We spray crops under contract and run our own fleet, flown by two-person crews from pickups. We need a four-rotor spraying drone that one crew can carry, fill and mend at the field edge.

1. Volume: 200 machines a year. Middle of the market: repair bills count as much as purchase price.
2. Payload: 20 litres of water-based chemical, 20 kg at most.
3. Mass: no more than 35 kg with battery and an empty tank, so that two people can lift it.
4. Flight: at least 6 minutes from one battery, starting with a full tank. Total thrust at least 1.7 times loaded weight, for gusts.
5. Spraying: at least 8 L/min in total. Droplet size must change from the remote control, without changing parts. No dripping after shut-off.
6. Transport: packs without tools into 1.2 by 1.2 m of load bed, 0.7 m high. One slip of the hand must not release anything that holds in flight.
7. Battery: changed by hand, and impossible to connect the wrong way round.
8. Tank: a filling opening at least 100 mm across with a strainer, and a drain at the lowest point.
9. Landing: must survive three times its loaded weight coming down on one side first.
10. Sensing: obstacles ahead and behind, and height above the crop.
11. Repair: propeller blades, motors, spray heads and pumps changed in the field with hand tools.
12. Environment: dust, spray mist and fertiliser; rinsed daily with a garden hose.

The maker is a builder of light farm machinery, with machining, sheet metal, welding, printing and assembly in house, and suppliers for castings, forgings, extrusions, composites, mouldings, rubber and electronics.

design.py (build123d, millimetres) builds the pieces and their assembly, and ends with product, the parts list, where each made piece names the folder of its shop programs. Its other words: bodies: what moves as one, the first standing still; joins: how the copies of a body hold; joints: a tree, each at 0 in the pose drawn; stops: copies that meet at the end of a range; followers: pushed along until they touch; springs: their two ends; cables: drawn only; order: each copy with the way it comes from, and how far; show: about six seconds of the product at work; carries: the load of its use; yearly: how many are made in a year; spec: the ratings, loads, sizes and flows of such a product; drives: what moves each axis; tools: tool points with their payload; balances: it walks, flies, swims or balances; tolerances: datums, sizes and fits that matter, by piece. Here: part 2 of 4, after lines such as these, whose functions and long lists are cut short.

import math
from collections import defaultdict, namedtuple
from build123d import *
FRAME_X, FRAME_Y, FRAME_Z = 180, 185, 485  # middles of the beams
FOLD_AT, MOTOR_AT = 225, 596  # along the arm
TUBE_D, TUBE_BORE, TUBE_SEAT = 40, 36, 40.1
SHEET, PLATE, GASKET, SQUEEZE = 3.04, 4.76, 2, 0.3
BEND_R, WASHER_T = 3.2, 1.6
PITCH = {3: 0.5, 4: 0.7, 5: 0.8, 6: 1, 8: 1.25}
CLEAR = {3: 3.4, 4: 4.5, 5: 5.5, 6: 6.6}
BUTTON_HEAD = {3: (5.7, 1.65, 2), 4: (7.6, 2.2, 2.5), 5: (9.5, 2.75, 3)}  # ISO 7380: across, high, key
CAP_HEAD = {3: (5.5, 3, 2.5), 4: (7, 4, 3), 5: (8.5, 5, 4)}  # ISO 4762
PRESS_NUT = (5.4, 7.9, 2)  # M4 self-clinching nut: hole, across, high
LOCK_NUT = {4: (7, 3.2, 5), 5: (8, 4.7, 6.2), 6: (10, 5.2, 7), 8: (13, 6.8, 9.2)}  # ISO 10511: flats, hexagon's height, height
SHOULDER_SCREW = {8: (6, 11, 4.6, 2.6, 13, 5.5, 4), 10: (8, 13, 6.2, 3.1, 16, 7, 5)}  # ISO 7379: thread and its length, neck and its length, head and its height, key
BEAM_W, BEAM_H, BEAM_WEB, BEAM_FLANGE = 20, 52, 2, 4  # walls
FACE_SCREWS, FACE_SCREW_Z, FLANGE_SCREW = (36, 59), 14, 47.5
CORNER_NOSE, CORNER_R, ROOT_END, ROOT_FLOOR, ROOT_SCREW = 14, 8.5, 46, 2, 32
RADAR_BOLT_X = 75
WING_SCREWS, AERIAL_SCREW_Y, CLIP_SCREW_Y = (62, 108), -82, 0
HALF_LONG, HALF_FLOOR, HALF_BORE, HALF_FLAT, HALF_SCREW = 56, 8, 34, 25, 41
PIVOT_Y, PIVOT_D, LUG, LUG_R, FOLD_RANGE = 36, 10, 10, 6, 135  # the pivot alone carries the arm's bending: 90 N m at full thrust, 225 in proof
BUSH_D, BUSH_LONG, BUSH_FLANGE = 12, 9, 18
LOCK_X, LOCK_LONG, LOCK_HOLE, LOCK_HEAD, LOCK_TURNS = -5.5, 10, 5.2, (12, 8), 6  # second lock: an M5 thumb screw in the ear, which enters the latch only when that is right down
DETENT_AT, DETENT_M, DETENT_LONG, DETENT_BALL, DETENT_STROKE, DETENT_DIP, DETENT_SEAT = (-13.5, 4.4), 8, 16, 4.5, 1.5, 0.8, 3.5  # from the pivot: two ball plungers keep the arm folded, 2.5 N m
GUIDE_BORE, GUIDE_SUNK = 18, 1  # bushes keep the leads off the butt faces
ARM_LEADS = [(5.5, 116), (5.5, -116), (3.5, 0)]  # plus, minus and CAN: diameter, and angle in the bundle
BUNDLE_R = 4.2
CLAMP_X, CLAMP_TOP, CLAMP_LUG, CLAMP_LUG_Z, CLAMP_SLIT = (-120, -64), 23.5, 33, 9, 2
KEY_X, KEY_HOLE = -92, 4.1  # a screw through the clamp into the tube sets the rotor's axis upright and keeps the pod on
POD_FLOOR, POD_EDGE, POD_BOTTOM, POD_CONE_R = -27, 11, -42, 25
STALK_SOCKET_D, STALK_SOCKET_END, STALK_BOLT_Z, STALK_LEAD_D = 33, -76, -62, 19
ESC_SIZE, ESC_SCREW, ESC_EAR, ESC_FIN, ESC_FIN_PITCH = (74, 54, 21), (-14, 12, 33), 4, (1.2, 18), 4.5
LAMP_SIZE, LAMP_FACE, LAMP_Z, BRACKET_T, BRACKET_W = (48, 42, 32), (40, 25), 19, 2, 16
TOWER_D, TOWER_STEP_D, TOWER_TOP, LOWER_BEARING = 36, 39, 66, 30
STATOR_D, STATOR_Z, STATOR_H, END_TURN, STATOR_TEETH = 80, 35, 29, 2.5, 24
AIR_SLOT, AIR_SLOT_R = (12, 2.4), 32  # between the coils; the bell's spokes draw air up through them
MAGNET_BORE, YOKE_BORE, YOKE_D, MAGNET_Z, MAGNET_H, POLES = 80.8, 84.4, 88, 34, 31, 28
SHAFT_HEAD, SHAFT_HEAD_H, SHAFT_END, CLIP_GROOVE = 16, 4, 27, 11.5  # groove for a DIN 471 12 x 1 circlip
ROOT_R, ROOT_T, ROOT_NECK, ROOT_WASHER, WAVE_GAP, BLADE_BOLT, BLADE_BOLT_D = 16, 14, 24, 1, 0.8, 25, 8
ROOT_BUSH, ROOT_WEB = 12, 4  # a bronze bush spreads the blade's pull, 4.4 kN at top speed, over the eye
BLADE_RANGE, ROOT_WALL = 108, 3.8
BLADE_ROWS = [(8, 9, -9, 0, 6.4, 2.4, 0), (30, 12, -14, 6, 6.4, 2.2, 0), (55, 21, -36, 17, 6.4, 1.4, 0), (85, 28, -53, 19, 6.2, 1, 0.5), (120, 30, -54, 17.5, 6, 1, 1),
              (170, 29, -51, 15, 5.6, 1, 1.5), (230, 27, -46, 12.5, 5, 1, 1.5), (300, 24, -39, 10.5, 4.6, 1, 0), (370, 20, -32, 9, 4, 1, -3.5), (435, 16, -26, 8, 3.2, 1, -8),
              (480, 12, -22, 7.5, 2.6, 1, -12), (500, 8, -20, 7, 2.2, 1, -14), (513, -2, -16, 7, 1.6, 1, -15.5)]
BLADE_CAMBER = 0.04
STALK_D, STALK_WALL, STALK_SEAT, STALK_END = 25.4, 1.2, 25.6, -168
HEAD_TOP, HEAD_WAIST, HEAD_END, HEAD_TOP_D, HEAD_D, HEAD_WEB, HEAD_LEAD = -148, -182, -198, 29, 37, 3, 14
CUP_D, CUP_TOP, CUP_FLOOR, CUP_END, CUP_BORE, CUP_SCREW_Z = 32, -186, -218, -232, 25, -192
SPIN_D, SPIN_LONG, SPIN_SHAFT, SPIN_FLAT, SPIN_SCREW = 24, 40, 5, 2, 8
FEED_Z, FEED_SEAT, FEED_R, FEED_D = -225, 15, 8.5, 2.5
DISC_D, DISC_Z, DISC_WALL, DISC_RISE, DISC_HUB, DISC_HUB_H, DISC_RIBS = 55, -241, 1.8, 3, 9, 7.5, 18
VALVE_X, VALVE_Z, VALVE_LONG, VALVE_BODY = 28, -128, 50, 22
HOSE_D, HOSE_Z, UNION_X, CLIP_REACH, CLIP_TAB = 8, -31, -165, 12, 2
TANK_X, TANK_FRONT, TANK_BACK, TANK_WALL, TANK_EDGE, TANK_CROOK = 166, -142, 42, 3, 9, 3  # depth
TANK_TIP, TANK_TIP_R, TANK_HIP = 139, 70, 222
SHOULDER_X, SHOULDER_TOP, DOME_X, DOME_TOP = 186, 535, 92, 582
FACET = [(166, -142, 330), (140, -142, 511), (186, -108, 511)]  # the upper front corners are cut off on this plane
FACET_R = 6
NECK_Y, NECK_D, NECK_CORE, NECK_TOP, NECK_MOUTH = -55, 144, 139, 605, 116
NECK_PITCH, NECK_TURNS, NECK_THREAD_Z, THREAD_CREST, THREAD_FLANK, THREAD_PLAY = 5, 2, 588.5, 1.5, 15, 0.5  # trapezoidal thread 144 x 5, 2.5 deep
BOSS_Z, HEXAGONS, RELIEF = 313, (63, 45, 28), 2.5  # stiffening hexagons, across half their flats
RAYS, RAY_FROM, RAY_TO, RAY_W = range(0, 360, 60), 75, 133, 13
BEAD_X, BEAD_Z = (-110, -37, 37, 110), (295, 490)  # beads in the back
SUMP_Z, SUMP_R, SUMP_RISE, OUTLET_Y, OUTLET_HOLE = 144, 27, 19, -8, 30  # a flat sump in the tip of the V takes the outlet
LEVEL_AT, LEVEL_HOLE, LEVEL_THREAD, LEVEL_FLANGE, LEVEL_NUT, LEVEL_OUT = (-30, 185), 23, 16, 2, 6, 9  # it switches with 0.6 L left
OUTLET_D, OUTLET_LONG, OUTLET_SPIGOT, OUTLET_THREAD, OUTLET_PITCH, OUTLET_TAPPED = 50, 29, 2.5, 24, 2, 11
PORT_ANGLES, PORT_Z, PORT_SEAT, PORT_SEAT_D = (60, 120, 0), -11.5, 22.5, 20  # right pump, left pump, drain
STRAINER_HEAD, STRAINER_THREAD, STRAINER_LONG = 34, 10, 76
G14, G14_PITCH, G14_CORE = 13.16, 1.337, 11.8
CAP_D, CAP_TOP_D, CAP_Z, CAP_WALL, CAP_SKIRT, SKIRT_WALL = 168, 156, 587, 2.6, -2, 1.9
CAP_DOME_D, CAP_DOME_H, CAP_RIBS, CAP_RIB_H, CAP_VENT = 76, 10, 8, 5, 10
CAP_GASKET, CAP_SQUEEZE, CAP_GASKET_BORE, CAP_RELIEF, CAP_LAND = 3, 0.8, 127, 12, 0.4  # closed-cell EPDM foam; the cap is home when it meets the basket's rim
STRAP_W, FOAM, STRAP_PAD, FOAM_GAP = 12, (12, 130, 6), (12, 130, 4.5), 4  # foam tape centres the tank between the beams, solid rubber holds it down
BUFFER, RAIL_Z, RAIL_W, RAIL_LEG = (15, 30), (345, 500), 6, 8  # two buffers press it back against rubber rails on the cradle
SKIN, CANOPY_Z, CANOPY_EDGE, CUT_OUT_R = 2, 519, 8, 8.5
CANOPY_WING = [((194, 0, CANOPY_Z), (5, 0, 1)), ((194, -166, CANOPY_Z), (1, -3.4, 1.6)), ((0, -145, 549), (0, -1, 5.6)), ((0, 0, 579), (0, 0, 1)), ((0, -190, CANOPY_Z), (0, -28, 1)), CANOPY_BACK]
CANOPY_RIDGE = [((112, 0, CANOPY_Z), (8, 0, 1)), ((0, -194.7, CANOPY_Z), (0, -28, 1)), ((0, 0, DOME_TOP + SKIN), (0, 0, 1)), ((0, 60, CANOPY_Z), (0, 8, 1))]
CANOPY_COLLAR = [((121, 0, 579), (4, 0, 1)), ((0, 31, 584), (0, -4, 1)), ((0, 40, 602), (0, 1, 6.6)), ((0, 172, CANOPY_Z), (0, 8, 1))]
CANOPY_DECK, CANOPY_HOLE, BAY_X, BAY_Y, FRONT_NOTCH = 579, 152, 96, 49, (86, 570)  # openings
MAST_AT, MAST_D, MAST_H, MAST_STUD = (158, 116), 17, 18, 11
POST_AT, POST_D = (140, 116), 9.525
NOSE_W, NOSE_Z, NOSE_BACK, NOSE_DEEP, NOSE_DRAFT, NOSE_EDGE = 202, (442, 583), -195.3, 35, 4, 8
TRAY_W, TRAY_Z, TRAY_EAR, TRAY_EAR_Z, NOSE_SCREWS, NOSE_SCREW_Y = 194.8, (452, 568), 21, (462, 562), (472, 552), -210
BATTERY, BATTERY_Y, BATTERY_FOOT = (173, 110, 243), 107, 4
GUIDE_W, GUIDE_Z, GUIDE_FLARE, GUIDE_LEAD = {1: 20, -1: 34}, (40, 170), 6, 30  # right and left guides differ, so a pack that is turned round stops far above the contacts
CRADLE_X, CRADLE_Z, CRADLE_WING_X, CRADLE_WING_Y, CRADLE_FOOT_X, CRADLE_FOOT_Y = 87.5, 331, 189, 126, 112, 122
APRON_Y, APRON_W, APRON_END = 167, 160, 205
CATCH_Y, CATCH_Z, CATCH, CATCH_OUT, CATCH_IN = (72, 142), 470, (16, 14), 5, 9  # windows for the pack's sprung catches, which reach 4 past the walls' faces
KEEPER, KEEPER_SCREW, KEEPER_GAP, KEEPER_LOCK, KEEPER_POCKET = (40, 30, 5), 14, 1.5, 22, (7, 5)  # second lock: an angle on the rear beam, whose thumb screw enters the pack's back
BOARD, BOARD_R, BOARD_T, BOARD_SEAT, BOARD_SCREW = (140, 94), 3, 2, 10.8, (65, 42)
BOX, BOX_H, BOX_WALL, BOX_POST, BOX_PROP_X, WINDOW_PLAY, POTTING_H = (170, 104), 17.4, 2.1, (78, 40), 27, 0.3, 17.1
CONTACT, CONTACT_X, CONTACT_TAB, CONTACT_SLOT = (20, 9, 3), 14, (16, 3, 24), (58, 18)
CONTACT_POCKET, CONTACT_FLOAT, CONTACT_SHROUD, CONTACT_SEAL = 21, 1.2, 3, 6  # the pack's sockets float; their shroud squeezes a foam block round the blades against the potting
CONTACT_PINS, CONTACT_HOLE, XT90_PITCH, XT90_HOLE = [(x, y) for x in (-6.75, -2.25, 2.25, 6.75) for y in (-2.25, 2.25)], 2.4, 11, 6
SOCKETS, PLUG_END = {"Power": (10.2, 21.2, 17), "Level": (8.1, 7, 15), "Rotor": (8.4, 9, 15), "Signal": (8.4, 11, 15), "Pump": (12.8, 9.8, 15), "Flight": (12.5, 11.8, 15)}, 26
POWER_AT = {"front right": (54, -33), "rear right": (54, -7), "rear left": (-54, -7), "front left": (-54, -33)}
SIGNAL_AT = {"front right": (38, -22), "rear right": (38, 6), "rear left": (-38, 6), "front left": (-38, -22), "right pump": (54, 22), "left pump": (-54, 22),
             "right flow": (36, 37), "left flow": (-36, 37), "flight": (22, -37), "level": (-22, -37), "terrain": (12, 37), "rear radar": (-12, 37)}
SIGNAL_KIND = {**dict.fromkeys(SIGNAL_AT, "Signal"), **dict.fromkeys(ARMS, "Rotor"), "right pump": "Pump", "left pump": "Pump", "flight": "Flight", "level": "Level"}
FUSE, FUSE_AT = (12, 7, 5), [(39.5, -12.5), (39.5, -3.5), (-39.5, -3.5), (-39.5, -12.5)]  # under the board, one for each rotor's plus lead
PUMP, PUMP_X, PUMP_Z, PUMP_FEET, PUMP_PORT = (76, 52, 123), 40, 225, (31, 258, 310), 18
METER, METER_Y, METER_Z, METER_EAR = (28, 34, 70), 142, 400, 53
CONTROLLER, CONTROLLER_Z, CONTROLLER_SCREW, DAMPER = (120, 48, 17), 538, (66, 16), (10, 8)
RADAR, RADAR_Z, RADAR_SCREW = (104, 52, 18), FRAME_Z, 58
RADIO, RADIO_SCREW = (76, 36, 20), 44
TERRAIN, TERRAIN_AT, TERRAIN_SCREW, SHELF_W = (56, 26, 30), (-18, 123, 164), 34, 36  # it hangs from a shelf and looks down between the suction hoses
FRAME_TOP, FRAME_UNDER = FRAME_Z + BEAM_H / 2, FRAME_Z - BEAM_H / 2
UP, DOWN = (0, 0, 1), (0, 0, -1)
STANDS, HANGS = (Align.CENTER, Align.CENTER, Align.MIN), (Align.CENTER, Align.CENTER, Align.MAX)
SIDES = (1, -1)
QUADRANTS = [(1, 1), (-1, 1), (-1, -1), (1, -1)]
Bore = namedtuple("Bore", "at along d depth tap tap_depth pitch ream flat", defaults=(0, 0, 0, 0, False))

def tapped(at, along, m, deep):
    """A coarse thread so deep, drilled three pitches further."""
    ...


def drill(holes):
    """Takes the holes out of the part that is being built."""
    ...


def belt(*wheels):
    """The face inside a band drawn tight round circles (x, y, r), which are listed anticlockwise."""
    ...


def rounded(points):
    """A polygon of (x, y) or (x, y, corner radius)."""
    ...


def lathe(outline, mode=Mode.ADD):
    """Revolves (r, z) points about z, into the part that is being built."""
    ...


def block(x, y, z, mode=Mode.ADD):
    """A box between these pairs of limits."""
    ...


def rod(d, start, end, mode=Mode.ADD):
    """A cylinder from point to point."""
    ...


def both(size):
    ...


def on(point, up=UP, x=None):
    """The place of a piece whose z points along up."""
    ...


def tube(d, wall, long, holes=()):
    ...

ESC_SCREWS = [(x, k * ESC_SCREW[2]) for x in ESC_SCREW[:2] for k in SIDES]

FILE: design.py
def blade_curve(row, hand, side):
    """Across the blade at one row: its upper (1) or lower (-1) face, or the mean line (0)."""
    x, lead, trail, pitch, thick, land, high = row
    chord, arch = lead - trail, BLADE_CAMBER * min(pitch / 7, 1)
    poles = zip((0, 0.03, 0.25, 0.6, 1), (0, 0.9, 1.6, 0.8, 0), (0, 0.2, 1.3, 1.3, 0))
    return [Vector(x, hand * (lead - s * chord), high + (lead - s * chord) * math.tan(math.radians(pitch)) + c * arch * chord + side * (land + w * (thick - land)) / 2) for s, w, c in poles]


def blade(hand):
    """hand: 1 turns anticlockwise seen from above."""
    sections = []
    for row in BLADE_ROWS:
        top, under = blade_curve(row, hand, 1), blade_curve(row, hand, -1)[::-1]
        sections.append(Wire([Edge.make_bezier(*top), Edge.make_line(top[-1], under[0]), Edge.make_bezier(*under), Edge.make_line(under[-1], top[0])]))
    with BuildPart() as piece:
        for side in SIDES:
            loft([belt((0, 0, ROOT_R), (ROOT_NECK, 0, ROOT_R)), Pos(0, 0, side * ROOT_T / 2) * belt((0, 0, ROOT_R - 0.2), (ROOT_NECK, 0, ROOT_R - 0.2))])
        add(Solid.make_loft(sections))
        Cylinder(ROOT_BUSH / 2 + 0.05, ROOT_T, mode=Mode.SUBTRACT)
        with BuildSketch(mode=Mode.PRIVATE) as pockets:  # the root is cored out from both faces
            add(belt((0, 0, ROOT_R - ROOT_WALL), (ROOT_NECK, 0, ROOT_R - ROOT_WALL)))
            Circle(ROOT_BUSH / 2 + ROOT_WALL, mode=Mode.SUBTRACT)
            Rectangle(4 * ROOT_NECK, ROOT_WALL, mode=Mode.SUBTRACT)
        for side in SIDES:
            extrude(Pos(0, 0, side * ROOT_WEB / 2) * pockets.sketch, ROOT_T, dir=(0, 0, side), mode=Mode.SUBTRACT)
    return piece.part


def make_blade_ccw():
    return blade(1)


def make_blade_cw():
    return blade(-1)


# ---------------------------------------------------------------- atomizer
STALK_LONG = POD_BOTTOM - STALK_END
STALK_HOLES = [Bore((0, STALK_D / 2, STALK_BOLT_Z - STALK_END), (0, -1, 0), CLEAR[4], STALK_D + 1)]


def make_stalk():
    return tube(STALK_D, STALK_WALL, STALK_LONG, STALK_HOLES)


HEAD_OUTSIDE = [(HEAD_D / 2 - 1, HEAD_END), (HEAD_D / 2, HEAD_END + 1), (HEAD_D / 2, HEAD_WAIST), (HEAD_TOP_D / 2, HEAD_TOP)]
HEAD_INSIDE = [(STALK_SEAT / 2 + 0.4, HEAD_TOP), (STALK_SEAT / 2, HEAD_TOP - 0.4), (STALK_SEAT / 2, STALK_END), (HEAD_LEAD / 2, STALK_END), (HEAD_LEAD / 2, STALK_END - HEAD_WEB), (CUP_BORE / 2 + 1, STALK_END - HEAD_WEB),
               (CUP_BORE / 2 + 1, CUP_TOP), (CUP_D / 2 + 0.05, CUP_TOP), (CUP_D / 2 + 0.05, HEAD_END + 0.4), (CUP_D / 2 + 0.45, HEAD_END)]
HEAD_HOLES = [Bore((0, k * HEAD_D / 2, CUP_SCREW_Z), (0, -k, 0), CLEAR[3], 5) for k in SIDES]


def make_atomizer_head():
    with BuildPart() as head:
        lathe(HEAD_OUTSIDE + HEAD_INSIDE)
        drill(HEAD_HOLES)
    return head.part


CUP_OUTSIDE = [(CUP_D / 2 - 1, CUP_END), (CUP_D / 2, CUP_END + 1), (CUP_D / 2, CUP_TOP - 0.5), (CUP_D / 2 - 0.5, CUP_TOP)]
CUP_INSIDE = [(CUP_BORE / 2 + 0.4, CUP_TOP), (CUP_BORE / 2, CUP_TOP - 0.4), (CUP_BORE / 2, CUP_FLOOR), (SPIN_SHAFT / 2 + 1.5, CUP_FLOOR), (SPIN_SHAFT / 2 + 1.5, CUP_END)]
SPIN_SCREW_Z = CUP_FLOOR - 6
CUP_HOLES = [Bore((FEED_R, 0, CUP_END), UP, FEED_D, FEED_Z - CUP_END), Bore((FEED_SEAT, 0, FEED_Z), (-1, 0, 0), 4.2, 7, 5, 5.5), *[tapped((0, k * CUP_D / 2, CUP_SCREW_Z), (0, -k, 0), 3, 5) for k in SIDES],
             *[Bore((0, k * SPIN_SCREW, SPIN_SCREW_Z), UP, CLEAR[3], 7) for k in SIDES], Bore((-CUP_D / 2, 0, CUP_FLOOR + 1.5), (1, 0, 0), 2.5, 4.5)]  # the last drains the motor's room
CUP_SEATS = [Bore((CUP_D / 2, 0, FEED_Z), (-1, 0, 0), 10, CUP_D / 2 - FEED_SEAT, flat=True), *[Bore((0, k * SPIN_SCREW, CUP_END), UP, 6, SPIN_SCREW_Z - CUP_END, flat=True) for k in SIDES]]


def make_feed_cup():
    with BuildPart() as cup:
        lathe(CUP_OUTSIDE + CUP_INSIDE)
        drill(CUP_SEATS + CUP_HOLES)
    return cup.part


def make_spray_disc():
    groove, rim, rise = FEED_R + 3.5, DISC_D / 2, DISC_RISE
    with BuildPart() as disc:
        lathe([(CLEAR[3] / 2, 0), (groove, 0), (rim, rise), (rim, rise + DISC_WALL), (groove, DISC_WALL), (DISC_HUB / 2 + 0.15, DISC_WALL), (DISC_HUB / 2, DISC_HUB_H), (CLEAR[3] / 2, DISC_HUB_H)])
        with BuildSketch(Plane.XZ) as vane:
            Polygon((groove + 2, DISC_WALL), (rim - 1, rise + 1), (rim - 1, rise + DISC_WALL + 1), (groove + 2, DISC_WALL + 2), align=None)
        rib = extrude(amount=0.5, both=True, mode=Mode.PRIVATE)
        with PolarLocations(0, DISC_RIBS):
            add(rib)
        with BuildSketch(Plane.XY.offset(DISC_WALL)):  # seat of the shaft, with its flat
            Circle(SPIN_SHAFT / 2 + 0.05)
            with Locations((SPIN_FLAT + 0.05, 0)):
                Rectangle(SPIN_SHAFT, SPIN_SHAFT, align=(Align.MIN, Align.CENTER), mode=Mode.SUBTRACT)
        extrude(amount=DISC_HUB_H, mode=Mode.SUBTRACT)
    return disc.part


# ---------------------------------------------------------------- tank
def flank(depth):
    """How far a flank of the filler's thread runs along the axis over this depth."""
    return depth * math.tan(math.radians(THREAD_FLANK))


def neck_thread(crest, root, wide, z, turns):
    """Half turns of a right-hand rib between these radii, so wide at its crest, which starts at z."""
    land, foot = wide / 2, wide / 2 + flank(crest - root)
    profile = Plane.XZ * rounded([(crest, -land), (crest, land), (root, foot), (root, -foot)])
    half_turn = Solid.sweep(profile, Edge.make_helix(NECK_PITCH, NECK_PITCH / 2, crest), is_frenet=True)
    return [Pos(0, 0, z + k * NECK_PITCH / 2) * Rot(0, 0, 180 * k) * half_turn for k in range(round(2 * turns))]


def tank_body(wall=0, stock=0):
    """The tank's outside, or with wall the room in it."""
    w, edge, crook = wall, TANK_EDGE - wall, TANK_CROOK + wall
    slope = (TANK_HIP - TANK_TIP) / TANK_X
    lift = w * math.hypot(1, slope)
    right = [(TANK_X - w, TANK_HIP + lift - w * slope, 12 - w), (TANK_X - w, FRAME_TOP + w, crook), (SHOULDER_X - w, FRAME_TOP + w, 10 - w), (SHOULDER_X - w, SHOULDER_TOP - w, 10 - w),
             (DOME_X - w, SHOULDER_TOP - w, crook), (DOME_X - w, DOME_TOP - w, 12 - w)]
    front = rounded([(0, TANK_TIP + lift, TANK_TIP_R - w), *right, *[(-x, z, r) for x, z, r in right[::-1]]])
    with BuildPart() as tank:
        extrude(Plane.XZ.offset(w - TANK_BACK) * front, TANK_BACK - TANK_FRONT - 2 * w)
        for y in (0, -1):
            fillet(tank.faces().filter_by(Plane.XZ).sort_by(Axis.Y)[y].edges(), edge)
        a, b, c = (Vector(p) for p in FACET)
        out = (c - a).cross(b - a).normalized()
        for side in SIDES:
            split(bisect_by=Plane((side * a.X, a.Y, a.Z), z_dir=(side * out.X, out.Y, out.Z)).offset(-w), keep=Keep.BOTTOM)
        facets = tank.faces().filter_by(GeomType.PLANE).filter_by(lambda f: math.isclose(abs(f.normal_at().X), abs(out.X)))
        fillet(facets.edges(), FACET_R - w)
        r = NECK_CORE / 2 - w
        neck = rounded([(0, DOME_TOP - w - 1), (r + crook + 1, DOME_TOP - w - 1), (r + crook + 1, DOME_TOP - w), (r, DOME_TOP - w, crook), (r, NECK_TOP - w, 4 - w), (0, NECK_TOP - w)])
        add(Pos(0, NECK_Y) * Rot(0, 0, 90) * Solid.revolve(Plane.XZ * neck, 360, Axis.Z))
        for rib in [] if wall else neck_thread(NECK_D / 2 + stock, r - 0.5, THREAD_CREST - 2 * flank(stock), NECK_THREAD_Z, NECK_TURNS):
            add(Pos(0, NECK_Y) * rib)
        face = Plane((0, TANK_FRONT + w, BOSS_Z), x_dir=(1, 0, 0), z_dir=(0, 1, 0))
        spread = w * math.tan(math.pi / 8)
        hexagon = lambda half, deep: face.offset(deep) * rounded([(half / math.cos(math.pi / 6) * math.sin(k * math.pi / 3), half / math.cos(math.pi / 6) * math.cos(k * math.pi / 3)) for k in range(6)])
        for half, way in zip(HEXAGONS, (1, -1, 1)):  # sunk, raised again, sunk
            step = [hexagon(half + way * spread, 0), hexagon(half + way * (spread - RELIEF), RELIEF)]
            loft(step, mode=Mode.SUBTRACT if way > 0 else Mode.ADD)
        for angle in RAYS:
            ray = lambda r, deep: face.offset(deep) * Rot(0, 0, -angle) * belt((RAY_FROM + RAY_W / 2, 0, r), (RAY_TO - RAY_W / 2, 0, r))
            loft([ray(RAY_W / 2 + spread, 0), ray(RAY_W / 2 + spread - RELIEF, RELIEF)], mode=Mode.SUBTRACT)
        loft([Pos(0, 0, SUMP_Z + w + rise) * belt(*[(0, y, SUMP_R - spread + rise) for y in (NECK_Y, OUTLET_Y)]) for rise in (0, SUMP_RISE)])
        for x in BEAD_X:
            bead = lambda r, deep: Plane.XZ.offset(w + deep - TANK_BACK) * belt(*[(x, z, r) for z in BEAD_Z])
            loft([bead(RAY_W + spread, 0), bead(RAY_W + spread - 2 * RELIEF, 2 * RELIEF)], mode=Mode.SUBTRACT)
    return tank.part


TANK_HOLES = [Bore((0, OUTLET_Y, SUMP_Z), UP, OUTLET_HOLE, 2 * TANK_WALL), Bore((LEVEL_AT[0], TANK_BACK, LEVEL_AT[1]), (0, -1, 0), LEVEL_HOLE, 2 * TANK_WALL)]


def make_tank():
    with BuildPart() as tank:
        add(tank_body())
        add(tank_body(TANK_WALL), mode=Mode.SUBTRACT)
        rod(NECK_MOUTH, (0, NECK_Y, DOME_TOP), (0, NECK_Y, NECK_TOP), Mode.SUBTRACT)
        drill(TANK_HOLES)
    return tank.part


CAP_SEAT = NECK_TOP + CAP_GASKET - CAP_SQUEEZE - CAP_Z  # the faced seat under the cap's roof, from its rim
CAP_BORE, CAP_ROOT = NECK_CORE + 2 * THREAD_PLAY, NECK_D + 2 * THREAD_PLAY
CAP_GROOVE = 1.9  # wide at its root
CAP_GROOVE_Z = NECK_THREAD_Z - CAP_Z - 2 * NECK_PITCH + (CAP_GROOVE - THREAD_CREST) / 2 + flank(THREAD_PLAY) - 0.04  # its lower flank bears on the neck's rib


def make_filler_cap(threaded=True):
    """Moulded with a plain bore; the thread is cut on the lathe."""
    roof, top, w = CAP_SEAT, CAP_SEAT + CAP_WALL, CAP_WALL
    dome, bore, neck, rim, crown = CAP_DOME_D / 2, CAP_BORE / 2, CAP_ROOT / 2, CAP_D / 2, CAP_TOP_D / 2 + 2
    with BuildPart() as cap:
        lathe([(CAP_VENT / 2, top + CAP_DOME_H), (CAP_VENT / 2, roof + CAP_DOME_H), (dome - w - 2, roof + CAP_DOME_H, 1.5), (dome - w, roof + CAP_LAND), (NECK_MOUTH / 2 - CAP_LAND, roof + CAP_LAND), (NECK_MOUTH / 2, roof),
               (bore - 0.4, roof), (bore - 0.2, CAP_SKIRT), (neck + SKIRT_WALL - 0.2, CAP_SKIRT), (neck + SKIRT_WALL, roof), (crown - w, roof), (rim - w, 0), (rim, 0), (crown, top, 3), (dome, top), (dome - 2, top + CAP_DOME_H, 4)])
        across = lambda r, high: Plane.YZ.offset(r) * rounded([(-1.1, top - 0.5), (1.1, top - 0.5), (1.1 - high / 20, top + high), (high / 20 - 1.1, top + high)])
        rib = loft([across(dome - 2.2, CAP_RIB_H), across(crown - 9, CAP_RIB_H / 2), across(crown - 4, 0.3)], ruled=True, mode=Mode.PRIVATE)
        with PolarLocations(0, CAP_RIBS):
            add(rib)
        if threaded:
            lathe([(0, CAP_SKIRT), (bore, CAP_SKIRT), (bore, CAP_RELIEF), (neck + 0.1, CAP_RELIEF), (neck + 0.1, roof), (0, roof)], Mode.SUBTRACT)
            for turn in neck_thread(neck, bore - 0.5, CAP_GROOVE, CAP_GROOVE_Z, 4.5):
                add(turn, mode=Mode.SUBTRACT)
    return cap.part


def make_cap_gasket():
    return make_ring(CAP_GASKET_BORE, CAP_ROOT + 0.6, CAP_GASKET)  # tight in the relief above the cap's thread


def make_outlet_gasket():
    return make_ring(OUTLET_THREAD + 0.2, STRAINER_HEAD, GASKET)


OUTLET_BORE, OUTLET_PILOT = OUTLET_THREAD - OUTLET_PITCH, OUTLET_HOLE - 0.3
OUTLET_OUTLINE = [(OUTLET_D / 2 - 1, -OUTLET_LONG), (OUTLET_D / 2, 1 - OUTLET_LONG), (OUTLET_D / 2, 0), (OUTLET_PILOT / 2, 0), (OUTLET_PILOT / 2, OUTLET_SPIGOT - 0.5), (OUTLET_PILOT / 2 - 0.5, OUTLET_SPIGOT)]
PORT_WAYS = [Vector(1, 0, 0).rotate(Axis.Z, angle) for angle in PORT_ANGLES]
PORT_SEATS = [Bore(tuple(way * (OUTLET_D / 2) + Vector(0, 0, PORT_Z)), tuple(-way), PORT_SEAT_D, OUTLET_D / 2 - PORT_SEAT, flat=True) for way in PORT_WAYS]
OUTLET_HOLES = [*[Bore(tuple(way * PORT_SEAT + Vector(0, 0, PORT_Z)), tuple(-way), G14_CORE, 15, G14, 9.5, G14_PITCH) for way in PORT_WAYS],
                Bore((0, 0, -OUTLET_LONG), UP, OUTLET_BORE, OUTLET_LONG + OUTLET_SPIGOT + 1, OUTLET_THREAD, OUTLET_TAPPED, OUTLET_PITCH)]


def make_outlet():
    """Hot-plate welded under the sump: three G1/4 ports round a bore that takes the strainer from below, M24 x 2."""
    with BuildPart() as outlet:
        lathe([(0, -OUTLET_LONG), *OUTLET_OUTLINE, (0, OUTLET_SPIGOT)])
        drill(PORT_SEATS + OUTLET_HOLES)
    return outlet.part


def strip(points):
    """The side view of a bent sheet whose middle runs through these points."""
    with BuildLine() as middle:
        FilletPolyline(*points, radius=BEND_R + SHEET / 2)
    with BuildSketch() as side:
        trace(middle.line, SHEET)
    return side.sketch


STRAP_SCREWS = (FLANGE_SCREW - FRAME_Y, WING_SCREWS[0])
STRAP_FOOT, STRAP_TOP, STRAP_RISERS = FRAME_TOP + 1.5 * SHEET, SHOULDER_TOP + FOAM_GAP + SHEET / 2, (STRAP_SCREWS[0] + 14, STRAP_SCREWS[1] - 14)
STRAP_PATH = [(STRAP_SCREWS[0] - 7, STRAP_FOOT), (STRAP_RISERS[0], STRAP_FOOT), (STRAP_RISERS[0], STRAP_TOP), (STRAP_RISERS[1], STRAP_TOP), (STRAP_RISERS[1], STRAP_FOOT), (STRAP_SCREWS[1] + 7, STRAP_FOOT)]


def make_tank_strap():
    with BuildPart() as strap:
        extrude(Plane.YZ * strip(STRAP_PATH), STRAP_W / 2, both=True)
        drill([Bore((0, y, FRAME_TOP), UP, CLEAR[m], 10) for y, m in zip(STRAP_SCREWS, (5, 4))])
    return strap.part


# ---------------------------------------------------------------- covers
def faceted(facets, edge, inset):
    """A block cut to these facets and their mirror images, with round edges, less a skin."""
    with BuildPart() as core:
        block(both(600), both(600), (CANOPY_Z - 20, CANOPY_Z + 200))
        for (x, y, z), (u, v, w) in facets:
            for side in SIDES if u else (1,):
                split(bisect_by=Plane((side * x, y, z), z_dir=(side * u, v, w)).offset(-edge), keep=Keep.BOTTOM)
        offset(amount=edge - inset)
    return core.part


def canopy_body(inset=0):
    with BuildPart() as body:
        for facets in (CANOPY_WING, CANOPY_RIDGE, CANOPY_COLLAR):
            add(faceted(facets, CANOPY_EDGE, inset))
    return body.part


CANOPY_HOLES = [Bore((k * x, y, CANOPY_DECK), DOWN, CLEAR[m], 2 * SKIN) for k in SIDES for (x, y), m in ((POST_AT, 5), (MAST_AT, 6))]


def make_canopy():
    with BuildPart() as canopy:
        add(canopy_body())
        add(canopy_body(SKIN), mode=Mode.SUBTRACT)
        split(bisect_by=Plane.XY.offset(CANOPY_Z))
        with BuildSketch(Plane.XY.offset(CANOPY_Z)):
            with Locations((0, NECK_Y)):
                Circle(CANOPY_HOLE / 2)
            with Locations((0, BAY_Y)):
                RectangleRounded(2 * BAY_X, 2 * FRAME_Y, CUT_OUT_R, align=(Align.CENTER, Align.MIN))
        extrude(amount=100, mode=Mode.SUBTRACT)
        with BuildSketch(Plane.XZ.offset(FRAME_Y - 10)):
            with Locations((0, FRONT_NOTCH[1])):
                RectangleRounded(2 * FRONT_NOTCH[0], 100, CUT_OUT_R, align=(Align.CENTER, Align.MAX))
        extrude(amount=30, mode=Mode.SUBTRACT)
        drill(CANOPY_HOLES)
    return canopy.part


POST_LONG = CANOPY_DECK - SKIN - FRAME_TOP - SHEET
POST_HOLES = [tapped((0, 0, 0), UP, 5, 11), tapped((0, 0, POST_LONG), DOWN, 5, 11)]


def make_canopy_post():
    with BuildPart() as post:
        Cylinder(POST_D / 2, POST_LONG, align=STANDS)
        drill(POST_HOLES)
    return post.part


NOSE_MID = sum(NOSE_Z) / 2


def nose_body(inset=0):
    """Lies on its back: z is forward, y is up."""
    lean = math.tan(math.radians(NOSE_DRAFT))
    plan = lambda z: Pos(0, 0, z) * rounded([(a * (NOSE_W / 2 - NOSE_EDGE - z * lean), b * ((NOSE_Z[1] - NOSE_Z[0]) / 2 - NOSE_EDGE - z * lean)) for a, b in QUADRANTS])
    with BuildPart() as body:
        loft([plan(-10), plan(NOSE_DEEP - NOSE_EDGE)])
        offset(amount=NOSE_EDGE - inset)
    return body.part


NOSE_SIDE = NOSE_W / 2 - (NOSE_BACK - NOSE_SCREW_Y) * math.tan(math.radians(NOSE_DRAFT))
NOSE_HOLES = [Bore((k * NOSE_W / 2, z - NOSE_MID, NOSE_BACK - NOSE_SCREW_Y), (-k, 0, 0), CLEAR[3], 3 * SKIN) for k in SIDES for z in NOSE_SCREWS]


def make_front_cover():
    with BuildPart() as cover:
        add(nose_body())
        add(nose_body(SKIN), mode=Mode.SUBTRACT)
        split(bisect_by=Plane.XY)
        drill(NOSE_HOLES)
    return cover.part


# ---------------------------------------------------------------- trays and board
TRAY_BACK = -FRAME_Y - BEAM_W / 2
TRAY_FACE = TRAY_BACK - SHEET
CONTROLLER_SCREWS = [(a * CONTROLLER_SCREW[0], CONTROLLER_Z + b * CONTROLLER_SCREW[1]) for a, b in QUADRANTS]
TRAY_BOLTS = [(a * RADAR_BOLT_X, FRAME_Z + b * FACE_SCREW_Z) for a, b in QUADRANTS]
TRAY_HOLES = [*[tapped((x, TRAY_FACE, z), (0, 1, 0), 3, SHEET + 1) for x, z in (*CONTROLLER_SCREWS, *[(k * RADAR_SCREW, RADAR_Z) for k in SIDES], *[(k * RADIO_SCREW, CONTROLLER_Z) for k in SIDES])],
              *[tapped((k * TRAY_W / 2, NOSE_SCREW_Y, z), (-k, 0, 0), 3, SHEET + 1) for k in SIDES for z in NOSE_SCREWS]]
TRAY_WAY = (77, CONTROLLER_Z, 12, 22)
TRAY_PATH = [(k * (TRAY_W - SHEET) / 2, TRAY_BACK - out) for k, out in ((-1, TRAY_EAR), (-1, SHEET / 2), (1, SHEET / 2), (1, TRAY_EAR))]


def make_avionics_tray(drilled=True):
    with BuildPart() as tray:
        extrude(Pos(0, 0, TRAY_EAR_Z[0]) * strip(TRAY_PATH), TRAY_EAR_Z[1] - TRAY_EAR_Z[0], dir=UP)
        with BuildSketch(Plane.XZ.offset(-TRAY_BACK)):
            with Locations((0, sum(TRAY_Z) / 2)):
                RectangleRounded(2 * RADAR_BOLT_X + 16, TRAY_Z[1] - TRAY_Z[0], 5)
        extrude(amount=SHEET)
        with BuildSketch(Plane.XZ.offset(-TRAY_BACK)):
            with Locations(*TRAY_BOLTS):
                Circle(CLEAR[4] / 2)
            with Locations(*[(k * TRAY_WAY[0], TRAY_WAY[1]) for k in SIDES]):
                SlotOverall(TRAY_WAY[3], TRAY_WAY[2], rotation=90)
        extrude(amount=SHEET, mode=Mode.SUBTRACT)
        drill(TRAY_HOLES if drilled else [])
    return tray.part


BOX_POSTS = [(a * BOX_POST[0], b * BOX_POST[1]) for a, b in QUADRANTS]
PUMP_SCREWS = [(k * PUMP_X + e * PUMP_FEET[0], z) for k, e in QUADRANTS for z in PUMP_FEET[1:]]
TERRAIN_SCREWS = [(TERRAIN_AT[0], TERRAIN_AT[1] + k * TERRAIN_SCREW) for k in SIDES]
APRON_HOLES = [*[Bore((x, APRON_Y + SHEET, z), (0, -1, 0), PRESS_NUT[0], SHEET + 1) for x, z in PUMP_SCREWS], *[tapped((*at, TERRAIN_AT[2]), UP, 3, SHEET + 1) for at in TERRAIN_SCREWS]]
CRADLE_FRONT, CRADLE_BACK = BATTERY_Y - BATTERY[1] / 2, BATTERY_Y + BATTERY[1] / 2
CRADLE_PATH = [(CRADLE_FOOT_X, CRADLE_Z + SHEET / 2), (CRADLE_X + SHEET / 2, CRADLE_Z + SHEET / 2), (CRADLE_X + SHEET / 2, FRAME_TOP + SHEET / 2), (CRADLE_WING_X, FRAME_TOP + SHEET / 2)]
SHELF_X, SHELF_Z = (TERRAIN_AT[0] - SHELF_W / 2, TERRAIN_AT[0] + SHELF_W / 2), TERRAIN_AT[2] + SHEET / 2
APRON_PATH = [(CRADLE_FRONT, CRADLE_Z - SHEET / 2), (APRON_Y + SHEET / 2, CRADLE_Z - SHEET / 2), (APRON_Y + SHEET / 2, SHELF_Z), (TERRAIN_SCREWS[1][1] - 7, SHELF_Z)]
FLARE_LONG = GUIDE_FLARE / math.tan(math.radians(GUIDE_LEAD))
FOOT_SCREWS = [(k * (CRADLE_FOOT_X - 8), y) for k in SIDES for y in (CRADLE_FRONT + 10, CRADLE_FOOT_Y - 10)]


def meter_holes(side):
    return [tapped((side * (CRADLE_X + SHEET), METER_Y, METER_Z + e * METER_EAR), (-side, 0, 0), 3, SHEET + 1) for e in SIDES]


def cradle_side(side, drilled=True):
    with BuildPart() as right:
        extrude(Plane.XZ.offset(-CRADLE_BACK) * strip(CRADLE_PATH), BATTERY[1], dir=(0, -1, 0))
        taper = [(CRADLE_X + 16, CRADLE_BACK), (CRADLE_WING_X - 49, CRADLE_WING_Y), (CRADLE_WING_X, CRADLE_WING_Y), (CRADLE_WING_X, CRADLE_BACK)]
        extrude(Pos(0, 0, FRAME_TOP) * rounded(taper), SHEET, mode=Mode.SUBTRACT)  # the wing narrows to pass the gusset
        block((0, CRADLE_FOOT_X), (CRADLE_FOOT_Y, CRADLE_BACK), (CRADLE_Z, CRADLE_Z + 7), Mode.SUBTRACT)
        half, mouth = GUIDE_W[side] / 2, FRAME_TOP - BEND_R - 1  # the guide slot flares, and runs on through the upper bend
        edge = [(half, CRADLE_Z + 30, 6), (half, mouth - FLARE_LONG, 6), (half + GUIDE_FLARE, mouth), (half + GUIDE_FLARE, FRAME_TOP + 2 * SHEET)]
        with BuildSketch(Plane.YZ):
            add(rounded([(BATTERY_Y + k * y, *rest) for k in SIDES for y, *rest in edge[::k]]))
            with Locations(*[(y, CATCH_Z) for y in CATCH_Y]):
                RectangleRounded(*CATCH, 1.5)
        extrude(amount=CRADLE_X + 14, mode=Mode.SUBTRACT)
        drill([*[Bore((FRAME_X, y, FRAME_TOP), UP, CLEAR[4], 2 * SHEET) for y in WING_SCREWS], Bore((*POST_AT, FRAME_TOP), UP, CLEAR[5], 2 * SHEET),
               *[Bore((*at, CRADLE_Z), UP, CLEAR[4], 2 * SHEET) for at in FOOT_SCREWS[:2]], *(meter_holes(1) if drilled else [])])
    return right.part if side > 0 else mirror(right.part, Plane.YZ)


def make_cradle_side_right():
    return cradle_side(1)


def make_cradle_side_left():
    return cradle_side(-1)

def make_cradle_floor(drilled=True):
    with BuildPart() as floor:
        extrude(Plane.YZ * strip(APRON_PATH), APRON_W / 2, both=True)
        for x, k in zip(SHELF_X, (-1, 1)):
            block((x, k * APRON_W), (CRADLE_FRONT, APRON_Y + SHEET), (TERRAIN_AT[2], APRON_END), Mode.SUBTRACT)
        half = [(CRADLE_FOOT_X, CRADLE_FRONT, 4), (CRADLE_FOOT_X, CRADLE_FOOT_Y, 4), (CRADLE_X, CRADLE_FOOT_Y, 3), (CRADLE_X, CRADLE_BACK - 2, 3)]
        extrude(Pos(0, 0, CRADLE_Z) * rounded(half + [(-x, y, r) for x, y, r in half[::-1]]), -SHEET)
        with BuildSketch(Plane.XY.offset(CRADLE_Z)):
            with Locations((0, BATTERY_Y)):
                RectangleRounded(*CONTACT_SLOT, 2)
            with Locations(*FOOT_SCREWS, *[(x, BATTERY_Y + y) for x, y in BOX_POSTS]):
                Circle(CLEAR[4] / 2)
        extrude(amount=-SHEET, mode=Mode.SUBTRACT)
        drill(APRON_HOLES if drilled else [])
    return floor.part


KEEPER_FACE = CRADLE_BACK + KEEPER_GAP - FRAME_Y  # from the beam's middle
KEEPER_HOLES = [*[Bore((k * KEEPER_SCREW, 0, KEEPER[2]), DOWN, CLEAR[4], KEEPER[2] + 1) for k in SIDES], tapped((0, KEEPER_FACE + KEEPER[2], KEEPER_LOCK), (0, -1, 0), 5, KEEPER[2] + 2)]


def make_battery_keeper():
    """Stands on the rear beam, whose top is z = 0."""
    wide, leg, thick = KEEPER
    with BuildPart() as keeper:
        block(both(wide), (KEEPER_FACE, KEEPER_FACE + leg), (0, thick))
        block(both(wide), (KEEPER_FACE, KEEPER_FACE + thick), (0, leg))
        drill(KEEPER_HOLES)
    return keeper.part


BOARD_SCREWS = [(a * BOARD_SCREW[0], b * BOARD_SCREW[1]) for a, b in QUADRANTS]
CONNECTORS = [*[("Power", at) for at in POWER_AT.values()], *[(SIGNAL_KIND[name], at) for name, at in SIGNAL_AT.items()]]


def make_distribution_board():
    with BuildPart() as board:
        with BuildSketch():
            RectangleRounded(*BOARD, BOARD_R)
            with Locations(*BOARD_SCREWS):
                Circle(1.6, mode=Mode.SUBTRACT)
            with Locations(*[(k * CONTACT_X + x, y) for k in SIDES for x, y in CONTACT_PINS]):
                Circle(CONTACT_HOLE / 2, mode=Mode.SUBTRACT)
            with Locations(*[(x, y + k * XT90_PITCH / 2) for x, y in POWER_AT.values() for k in SIDES]):
                Circle(XT90_HOLE / 2, mode=Mode.SUBTRACT)
        extrude(amount=BOARD_T)
    return board.part


def make_board_cover():
    """The tub in which the board is potted."""
    high, seat = BOX_H, BOARD_SEAT
    with BuildPart() as cover:
        with BuildSketch():
            RectangleRounded(*BOX, 6)
        extrude(amount=high)
        offset(amount=-BOX_WALL, openings=cover.faces().sort_by(Axis.Z)[-1])
        for k in SIDES:  # props take the battery's push on its contacts
            rod(7, (k * BOX_PROP_X, 0, 0), (k * BOX_PROP_X, 0, seat))
        for x, y in BOX_POSTS:
            block((x - math.copysign(5, x), x + math.copysign(5.5, x)), (y - 5, y + 5), (0, high))
            rod(3.5, (x, y, high - 14), (x, y, high), Mode.SUBTRACT)
        for x, y in BOARD_SCREWS:
            rod(7, (x, y, 0), (x, y, seat))
            rod(2.4, (x, y, BOX_WALL), (x, y, seat), Mode.SUBTRACT)
        for kind, at in CONNECTORS:
            with Locations(at):
                Box(*(size + 2 * WINDOW_PLAY for size in SOCKETS[kind][:2]), 3 * BOX_WALL, mode=Mode.SUBTRACT)
    return cover.part


def make_potting():
    """Poured with the windows taped: it buries the board, the sockets' feet and the contacts' blocks, and leaves only the blades bare."""
    top = BOARD_SEAT + BOARD_T
    buried = [make_board_cover(), *[Pos(k * CONTACT_X, 0, top) * make_battery_contact() for k in SIDES], *[Pos(*at, top) * make_tapping_screw(2.9, 9.5) for at in BOARD_SCREWS],
              *[Pos(*at, BOARD_SEAT - FUSE[2]) * make_pad(FUSE) for at in FUSE_AT]]
    with BuildPart() as potting:
        with BuildSketch(Plane.XY.offset(BOX_WALL)):
            RectangleRounded(BOX[0] - 2 * BOX_WALL, BOX[1] - 2 * BOX_WALL, 6 - BOX_WALL)
        extrude(amount=POTTING_H - BOX_WALL)
        with BuildSketch(Plane.XY.offset(BOARD_SEAT)):
            RectangleRounded(*BOARD, BOARD_R)
        extrude(amount=BOARD_T, mode=Mode.SUBTRACT)
        for kind, at in CONNECTORS:
            extrude(Pos(at) * keyed(*SOCKETS[kind][:2]), BOARD_SEAT, mode=Mode.SUBTRACT)
        for part in buried:
            add(part, mode=Mode.SUBTRACT)
    return potting.solids().sort_by(SortBy.VOLUME)[-1]


def make_contact_seal():
    with BuildPart() as seal:
        with BuildSketch():
            RectangleRounded(*CONTACT_SLOT, 2)
            with Locations(*[(k * CONTACT_X, 0) for k in SIDES]):
                RectangleRounded(CONTACT_TAB[0] + 1.5, CONTACT_TAB[1] + 1.5, 1, mode=Mode.SUBTRACT)
        extrude(amount=CONTACT_SEAL)
    return seal.part


# ---------------------------------------------------------------- standard parts
def hexagon(flats, z0, z1, mode=Mode.ADD):
    add(Solid.extrude(Face(Wire.make_polygon([Vector(flats / math.sqrt(3), 0, z0).rotate(Axis.Z, 60 * k) for k in range(6)])), (0, 0, z1 - z0)), mode=mode)


def shank(m, long):
    return [(0, -long), (m / 2 - 0.6 * PITCH[m], -long), (m / 2, 0.6 * PITCH[m] - long), (m / 2, 0)]


def make_button_screw(m, long):
    d, high, key = BUTTON_HEAD[m]
    with BuildPart() as screw:
        lathe([*shank(m, long), (d / 2, 0), (d / 2, 0.15 * high), (0.42 * d, 0.55 * high), (0.22 * d, high), (0, high)])
        hexagon(key, 0.4 * high, high, Mode.SUBTRACT)
    return screw.part


def make_cap_screw(m, long):
    d, high, key = CAP_HEAD[m]
    with BuildPart() as screw:
        lathe([*shank(m, long), (d / 2, 0), (d / 2, 0.9 * high), (0.45 * d, high), (0, high)])
        hexagon(key, 0.45 * high, high, Mode.SUBTRACT)
    return screw.part


def make_tapping_screw(d, long):
    with BuildPart() as screw:
        lathe([(0, -long), (0.1 * d, -long), (d / 2, 0.8 * d - long), (d / 2, 0), (0.95 * d, 0), (0.95 * d, 0.48 * d), (0.62 * d, 0.83 * d), (0, 0.83 * d)])
    return screw.part


def make_lock_nut(m):
    flats, nut, high = LOCK_NUT[m]
    with BuildPart() as piece:
        hexagon(flats, 0, nut)
        lathe([(0, nut), (0.47 * flats, nut), (0.4 * flats, high), (0, high)])
        rod(m, (0, 0, 0), (0, 0, high), Mode.SUBTRACT)
    return piece.part


def make_press_nut():
    hole, d, high = PRESS_NUT
    with BuildPart() as nut:
        lathe([(2, -1.4), (hole / 2 + 0.04, -1.4), (hole / 2 + 0.04, 0), (d / 2, 0), (d / 2, high), (2, high)])
    return nut.part


def make_grommet(wide, long, r, sheet):
    """Lines an opening of this size in a wall that stands on z = 0."""
    with BuildPart() as grommet:
        for more, z, high in ((0.1, 0, sheet), (1, sheet, 1), (0.6, -1, 1)):
            with BuildSketch(Plane.XY.offset(z)):
                for grow, mode in ((more, Mode.ADD), (-1.6, Mode.SUBTRACT)):
                    add(belt(*dict.fromkeys((a * (wide / 2 - r), b * (long / 2 - r), r + grow) for a, b in QUADRANTS)) if max(wide, long) > 2 * r else Face(Wire.make_circle(r + grow)), mode=mode)
            extrude(amount=high)
    return grommet.part


def make_ring(bore, d, high):
    return tube(d, (d - bore) / 2, high)


def make_dowel(d, long):
    with BuildPart() as pin:
        lathe([(0, 0), (d / 2 - 0.5, 0), (d / 2, 0.5), (d / 2, long - 0.5), (d / 2 - 0.5, long), (0, long)])
    return pin.part


def make_shoulder_screw(d, long):
    m, tip, neck, neck_long, head, high, key = SHOULDER_SCREW[d]
    r, top = d / 2 - 0.015, long + high
    with BuildPart() as screw:
        lathe([*shank(m, tip)[:3], (m / 2, -neck_long), (neck / 2, -neck_long), (neck / 2, 0), (r - 0.25, 0), (r, 0.25), (r, long), (head / 2, long), (head / 2, top - 0.5), (head / 2 - 0.5, top), (0, top)])
        hexagon(key, long + 0.4 * high, top, Mode.SUBTRACT)
    return screw.part


def make_set_screw(m, long):
    with BuildPart() as screw:
        lathe([*shank(m, long), (0, 0)])
        hexagon(m / 2, -3, 0, Mode.SUBTRACT)
    return screw.part


def make_lock_screw():
    d, high = LOCK_HEAD
    with BuildPart() as screw:
        lathe([*shank(5, LOCK_LONG), (d / 2 - 0.5, 0), (d / 2, 0.5), (d / 2, high - 0.8), (d / 2 - 0.8, high), (0, high)])
    return screw.part


BALL_Z = DETENT_BALL / 2 - DETENT_STROKE


def make_detent_plunger():
    """Its nose lies on z = 0, rolled in over the ball."""
    r, bore, floor = DETENT_M / 2, DETENT_BALL / 2 + 0.03, DETENT_BALL
    lip = math.sqrt(bore**2 - BALL_Z**2)
    with BuildPart() as plunger:
        lathe([(lip, 0), (r - 0.75, 0), (r, 0.75), (r, DETENT_LONG - 0.75), (r - 0.75, DETENT_LONG), (0, DETENT_LONG), (0, floor), (bore, floor), (bore, BALL_Z / 2)])
        hexagon(4, DETENT_LONG - 3, DETENT_LONG, Mode.SUBTRACT)
    return plunger.part


def make_detent_ball():
    with BuildPart() as ball:
        with Locations((0, 0, BALL_Z)):
            Sphere(DETENT_BALL / 2)
    return ball.part


def make_lead_guide():
    r, bore = HALF_BORE / 2 - 0.05, GUIDE_BORE / 2
    with BuildPart() as guide:
        lathe([(bore, GUIDE_SUNK, 3), (r, GUIDE_SUNK), (r, HALF_FLOOR, 0.8), (bore, HALF_FLOOR, 3)])
    return guide.part


def make_lead_clamp():
    r = HALF_BORE / 2 + 0.15
    with BuildPart() as clamp:
        lathe([(0, GUIDE_SUNK), (r, GUIDE_SUNK, 0.8), (r, HALF_FLOOR), (TUBE_BORE / 2 - 0.1, HALF_FLOOR), (TUBE_BORE / 2 - 0.1, HALF_FLOOR + 2), (0, HALF_FLOOR + 2)])
        for d, angle in ARM_LEADS:
            with PolarLocations(BUNDLE_R, 1, angle):
                Hole(d / 2)
    return clamp.part


def make_pivot_bush():
    r, bore = BUSH_D / 2, PIVOT_D / 2 + 0.015
    with BuildPart() as bush:
        lathe([(bore, 1 - BUSH_LONG), (r - 0.3, 1 - BUSH_LONG), (r, 1.8 - BUSH_LONG), (r, 0), (BUSH_FLANGE / 2, 0), (BUSH_FLANGE / 2, 1), (bore, 1)])
    return bush.part


def make_circlip():
    with BuildPart() as clip:
        with BuildSketch():
            with Locations((0, 0.35)):
                Circle(CLIP_GROOVE / 2 + 1.45)
            with Locations((0, -6.2)):
                RectangleRounded(10, 4.6, 1)
            Circle(CLIP_GROOVE / 2, mode=Mode.SUBTRACT)
            Rectangle(3.3, 12, align=(Align.CENTER, Align.MAX), mode=Mode.SUBTRACT)
        extrude(amount=1)
    return clip.part


# ---------------------------------------------------------------- bought units
INNER_LONG, OUTER_LONG = FOLD_AT - HALF_FLOOR - ROOT_FLOOR, MOTOR_AT + CLAMP_X[1] - FOLD_AT - HALF_FLOOR


def make_carbon_tube(long, holes, keys=()):
    cross = [Bore((0, TUBE_D / 2, z), (0, -1, 0), 4.2, TUBE_D + 1) for z in holes]
    return tube(TUBE_D, (TUBE_D - TUBE_BORE) / 2, long, cross + [Bore((TUBE_D / 2, 0, z), (-1, 0, 0), KEY_HOLE, 4) for z in keys])


def make_stator():
    low, high = STATOR_Z, STATOR_Z + STATOR_H
    with BuildPart() as stator:
        with BuildSketch(Plane.XY.offset(low)):
            Circle(STATOR_D / 2)
            with PolarLocations(STATOR_D / 2, STATOR_TEETH):
                Rectangle(5, 2, mode=Mode.SUBTRACT)
            Circle(TOWER_D / 2 + 0.02, mode=Mode.SUBTRACT)
        extrude(amount=STATOR_H)
        for z, way in ((low, -1), (high, 1)):  # end turns
            lathe([(28, z), (37.5, z), (36.5, z + way * END_TURN), (29, z + way * END_TURN)])
        with BuildSketch(Plane.XY.offset(low - END_TURN)):
            with PolarLocations(AIR_SLOT_R, STATOR_TEETH):
                Rectangle(*AIR_SLOT)
        extrude(amount=STATOR_H + 2 * END_TURN, mode=Mode.SUBTRACT)
    return stator.part


def make_magnet_ring():
    with BuildPart() as ring:
        with BuildSketch(Plane.XY.offset(MAGNET_Z)):
            Circle(YOKE_D / 2)
            Circle(MAGNET_BORE / 2, mode=Mode.SUBTRACT)
            with PolarLocations(MAGNET_BORE / 2, POLES):
                Rectangle(YOKE_BORE - MAGNET_BORE, 1.6, mode=Mode.SUBTRACT)
        extrude(amount=MAGNET_H)
    return ring.part


def make_rotor_controller():
    """Hangs from z = 0; its fins reach down into the air that comes in through the bowl."""
    long, wide, high = ESC_SIZE
    with BuildPart() as unit:
        with BuildSketch():
            RectangleRounded(long, wide, 5)
            with Locations(*[(x, y - math.copysign(3, y)) for x, y in ESC_SCREWS]):
                SlotCenterToCenter(6, 9, rotation=90)
        extrude(amount=-ESC_EAR)
        with BuildSketch():
            RectangleRounded(long, wide, 5)
        extrude(amount=-high)
        block((-long, 22), both(42), (0, -5), Mode.SUBTRACT)
        with Locations(*[(0, k * (3.5 + n * ESC_FIN_PITCH), -high) for n in range(6) for k in SIDES]):
            Box(long - 6, *ESC_FIN, align=HANGS)
        drill([Bore((*at, 0), DOWN, CLEAR[4], ESC_EAR + 1, flat=True) for at in ESC_SCREWS])
    return unit.part


def make_lamp():
    wide, deep, high = LAMP_SIZE
    with BuildPart() as lamp:
        with Locations((0, 0, LAMP_Z)):
            Box(wide, deep, high)
        fillet(lamp.edges().filter_by(Axis.Y), 6)
        with BuildSketch(Plane.XZ.offset(deep / 2)):
            with Locations((0, LAMP_Z)):
                RectangleRounded(*LAMP_FACE, 4)
        extrude(amount=-2, mode=Mode.SUBTRACT)
        for x in range(-16, 17, 8):
            block((x - 2, x + 2), (deep / 2 - 8, deep / 2), (0, 2 * high), Mode.SUBTRACT)
        rod(10, (0, 0, 0), (0, 0, BRACKET_T + 3), Mode.SUBTRACT)
        drill([Bore((k * wide / 2, 0, LAMP_Z), (-k, 0, 0), 3, 6, flat=True) for k in SIDES])
    return lamp.part


def make_lamp_bracket():
    with BuildPart() as bracket:
        for more, mode in ((BRACKET_T, Mode.ADD), (0, Mode.SUBTRACT)):
            x, z = LAMP_SIZE[0] / 2 + more, BRACKET_T - more
            extrude(Plane.XZ * rounded([(x, z, 2 + more), (x, LAMP_Z + 6), (-x, LAMP_Z + 6), (-x, z, 2 + more)]), BRACKET_W / 2, both=True, mode=mode)
        rod(CLEAR[4], (0, 0, 0), (0, 0, BRACKET_T), Mode.SUBTRACT)
        rod(CLEAR[3], (-LAMP_SIZE[0], 0, LAMP_Z), (LAMP_SIZE[0], 0, LAMP_Z), Mode.SUBTRACT)
    return bracket.part


def make_lamp_lens():
    with BuildPart() as lens:
        with BuildSketch(Plane.XZ.offset(LAMP_SIZE[1] / 2 - 2)):
            with Locations((0, LAMP_Z)):
                RectangleRounded(*LAMP_FACE, 4)
        extrude(amount=2.5)
    return lens.part


def make_plug(d, head):
    """A soft plug: its head lies on z = 0."""
    with BuildPart() as plug:
        lathe([(0, -4), (d / 2 - 0.5, -4), (d / 2 + 0.15, -3), (d / 2 + 0.15, 0), (head / 2, 0), (head / 2, 0.8), (head / 4, 2), (0, 2)])
    return plug.part


def make_vent_valve():
    """Its head lies on z = 0. Air enters round the head and leaves by the stem."""
    r = CAP_VENT / 2 + 0.15
    with BuildPart() as valve:
        lathe([(3, -6), (r - 0.8, -6), (r + 0.4, -CAP_WALL - 0.6), (r, -CAP_WALL - 0.2), (r, 0), (15, 0), (15, 3), (10, 4), (0, 4), (0, 0), (3, 0)])
        for way in (Vector(20, 0, 0), Vector(0, 20, 0)):
            rod(2, Vector(0, 0, 1.7) - way, Vector(0, 0, 1.7) + way, Mode.SUBTRACT)
    return valve.part


def make_pad(size):
    with BuildPart() as pad:
        Box(*size, align=STANDS)
    return pad.part


def make_tank_buffer():
    d, long = BUFFER
    with BuildPart() as buffer:
        lathe([(2, 0), (d / 2, 0), (d / 2, long, 3), (0, long), (0, 8), (2, 8)])
    return buffer.part


def make_tank_rail():
    """Its corner lies on the front edge of a cradle side, its leg on the outer face."""
    nose = TANK_BACK - SQUEEZE - CRADLE_FRONT
    with BuildPart() as rail:
        extrude(rounded([(0, 0), (0, nose, 1.5), (RAIL_W, nose, 1.5), (RAIL_W, RAIL_LEG), (SHEET, RAIL_LEG), (SHEET, 0)]), (RAIL_Z[1] - RAIL_Z[0]) / 2, both=True)
    return rail.part


def make_atomizer_motor():
    with BuildPart() as motor:
        lathe([(SPIN_SHAFT / 2 + 0.03, 0), (SPIN_D / 2, 0), (SPIN_D / 2, SPIN_LONG - 1), (SPIN_D / 2 - 1, SPIN_LONG), (0, SPIN_LONG), (0, SPIN_LONG - 4), (6.3, SPIN_LONG - 4), (6.3, 8), (SPIN_SHAFT / 2 + 0.03, 8)])
        drill([Bore((0, k * SPIN_SCREW, 0), UP, 3, 5.5, flat=True) for k in SIDES])
    return motor.part


SPIN_TIP = DISC_Z + DISC_WALL - CUP_FLOOR


def make_atomizer_rotor():
    with BuildPart() as rotor:
        lathe([(1.5, SPIN_TIP), (SPIN_SHAFT / 2, SPIN_TIP), (SPIN_SHAFT / 2, 8.05), (6, 8.05), (6, SPIN_LONG - 4.05), (0, SPIN_LONG - 4.05), (0, SPIN_TIP + 8), (1.5, SPIN_TIP + 8)])
        block((SPIN_FLAT, SPIN_SHAFT), both(SPIN_SHAFT), (SPIN_TIP, SPIN_TIP + 6.5), Mode.SUBTRACT)
    return rotor.part


def collar(hose, at, way):
    """The release ring of a push-in port."""
    add(on(at, way) * make_ring(hose + 0.2, hose + 4, 3))


ELBOW_H, ELBOW_REACH = VALVE_X - FEED_SEAT, 18.5


def make_elbow():
    with BuildPart() as elbow:
        lathe([*shank(5, 4), (0, 0)])
        hexagon(8, 0, 4)
        rod(11, (0, 0, 4), (0, 0, ELBOW_H))
        rod(12.8, (-6.4, 0, ELBOW_H), (ELBOW_REACH, 0, ELBOW_H))
        rod(2.5, (0, 0, -4), (0, 0, ELBOW_H), Mode.SUBTRACT)
        rod(6.2, (-3.5, 0, ELBOW_H), (ELBOW_REACH, 0, ELBOW_H), Mode.SUBTRACT)
        collar(6, (ELBOW_REACH, 0, ELBOW_H), (1, 0, 0))
    return elbow.part


def make_check_valve():
    """With the clip that holds it on the stalk, whose axis is z."""
    with BuildPart() as valve:
        add(Pos(0, 0, -8) * make_ring(STALK_D - 0.06, STALK_D + 6, 16))
        block((-STALK_D, 0), both(16), both(16), Mode.SUBTRACT)
        block((STALK_D / 2 + 1, VALVE_X), both(10), both(16))
        rod(14, (VALVE_X, 0, -VALVE_BODY / 2), (VALVE_X, 0, VALVE_BODY / 2))
        rod(17, (VALVE_X - 8, 0, 0), (VALVE_X + 8, 0, 0))
        rod(19, (VALVE_X + 8, 0, 0), (VALVE_X + 12, 0, 0))
        rod(6.2, (VALVE_X, 0, -VALVE_BODY / 2), (VALVE_X, 0, 0), Mode.SUBTRACT)
        rod(HOSE_D + 0.2, (VALVE_X, 0, 0), (VALVE_X, 0, VALVE_BODY / 2), Mode.SUBTRACT)
    return valve.part


def make_valve_port(hose):
    """A push-in fitting in one end of the check valve."""
    with BuildPart() as port:
        rod(hose + 4.6, (0, 0, VALVE_BODY / 2), (0, 0, VALVE_LONG / 2))
        hexagon(hose + 5, VALVE_BODY / 2, VALVE_BODY / 2 + 5)
        rod(hose + 0.2, (0, 0, 0), (0, 0, VALVE_LONG / 2), Mode.SUBTRACT)
        collar(hose, (0, 0, VALVE_LONG / 2), UP)
    return port.part


def make_union():
    with BuildPart() as union:
        lathe([(HOSE_D / 2 + 0.1, -14), (7, -14), (7, -11), (5, -11), (5, -10), (7.2, -10), (7.2, 10), (5, 10), (5, 11), (7, 11), (7, 14), (HOSE_D / 2 + 0.1, 14)])
    return union.part


def make_union_clip():
    """Snaps on the arm's tube, whose axis is x, and holds the union under it."""
    with BuildPart() as clip:
        rod(TUBE_D + 3.4, (-4, 0, 0), (4, 0, 0))
        rod(18, (-4, 0, HOSE_Z), (4, 0, HOSE_Z))
        block(both(8), both(8), (HOSE_Z, -TUBE_D / 2))
        rod(TUBE_D - 0.06, (-4, 0, 0), (4, 0, 0), Mode.SUBTRACT)
        rod(14.34, (-4, 0, HOSE_Z), (4, 0, HOSE_Z), Mode.SUBTRACT)
        block(both(8), both(28), (0, TUBE_D), Mode.SUBTRACT)
    return clip.part


def make_hose_clip():
    """Its tab lies on z = 0; the hose runs along x."""
    with BuildPart() as clip:
        block(both(10), (-5, CLIP_REACH), (0, CLIP_TAB))
        rod(HOSE_D + 3, (-5, CLIP_REACH, HOSE_D / 2 + 2), (5, CLIP_REACH, HOSE_D / 2 + 2))
        rod(HOSE_D + 0.2, (-5, CLIP_REACH, HOSE_D / 2 + 2), (5, CLIP_REACH, HOSE_D / 2 + 2), Mode.SUBTRACT)
        rod(4.3, (0, 0, 0), (0, 0, 3), Mode.SUBTRACT)
    return clip.part
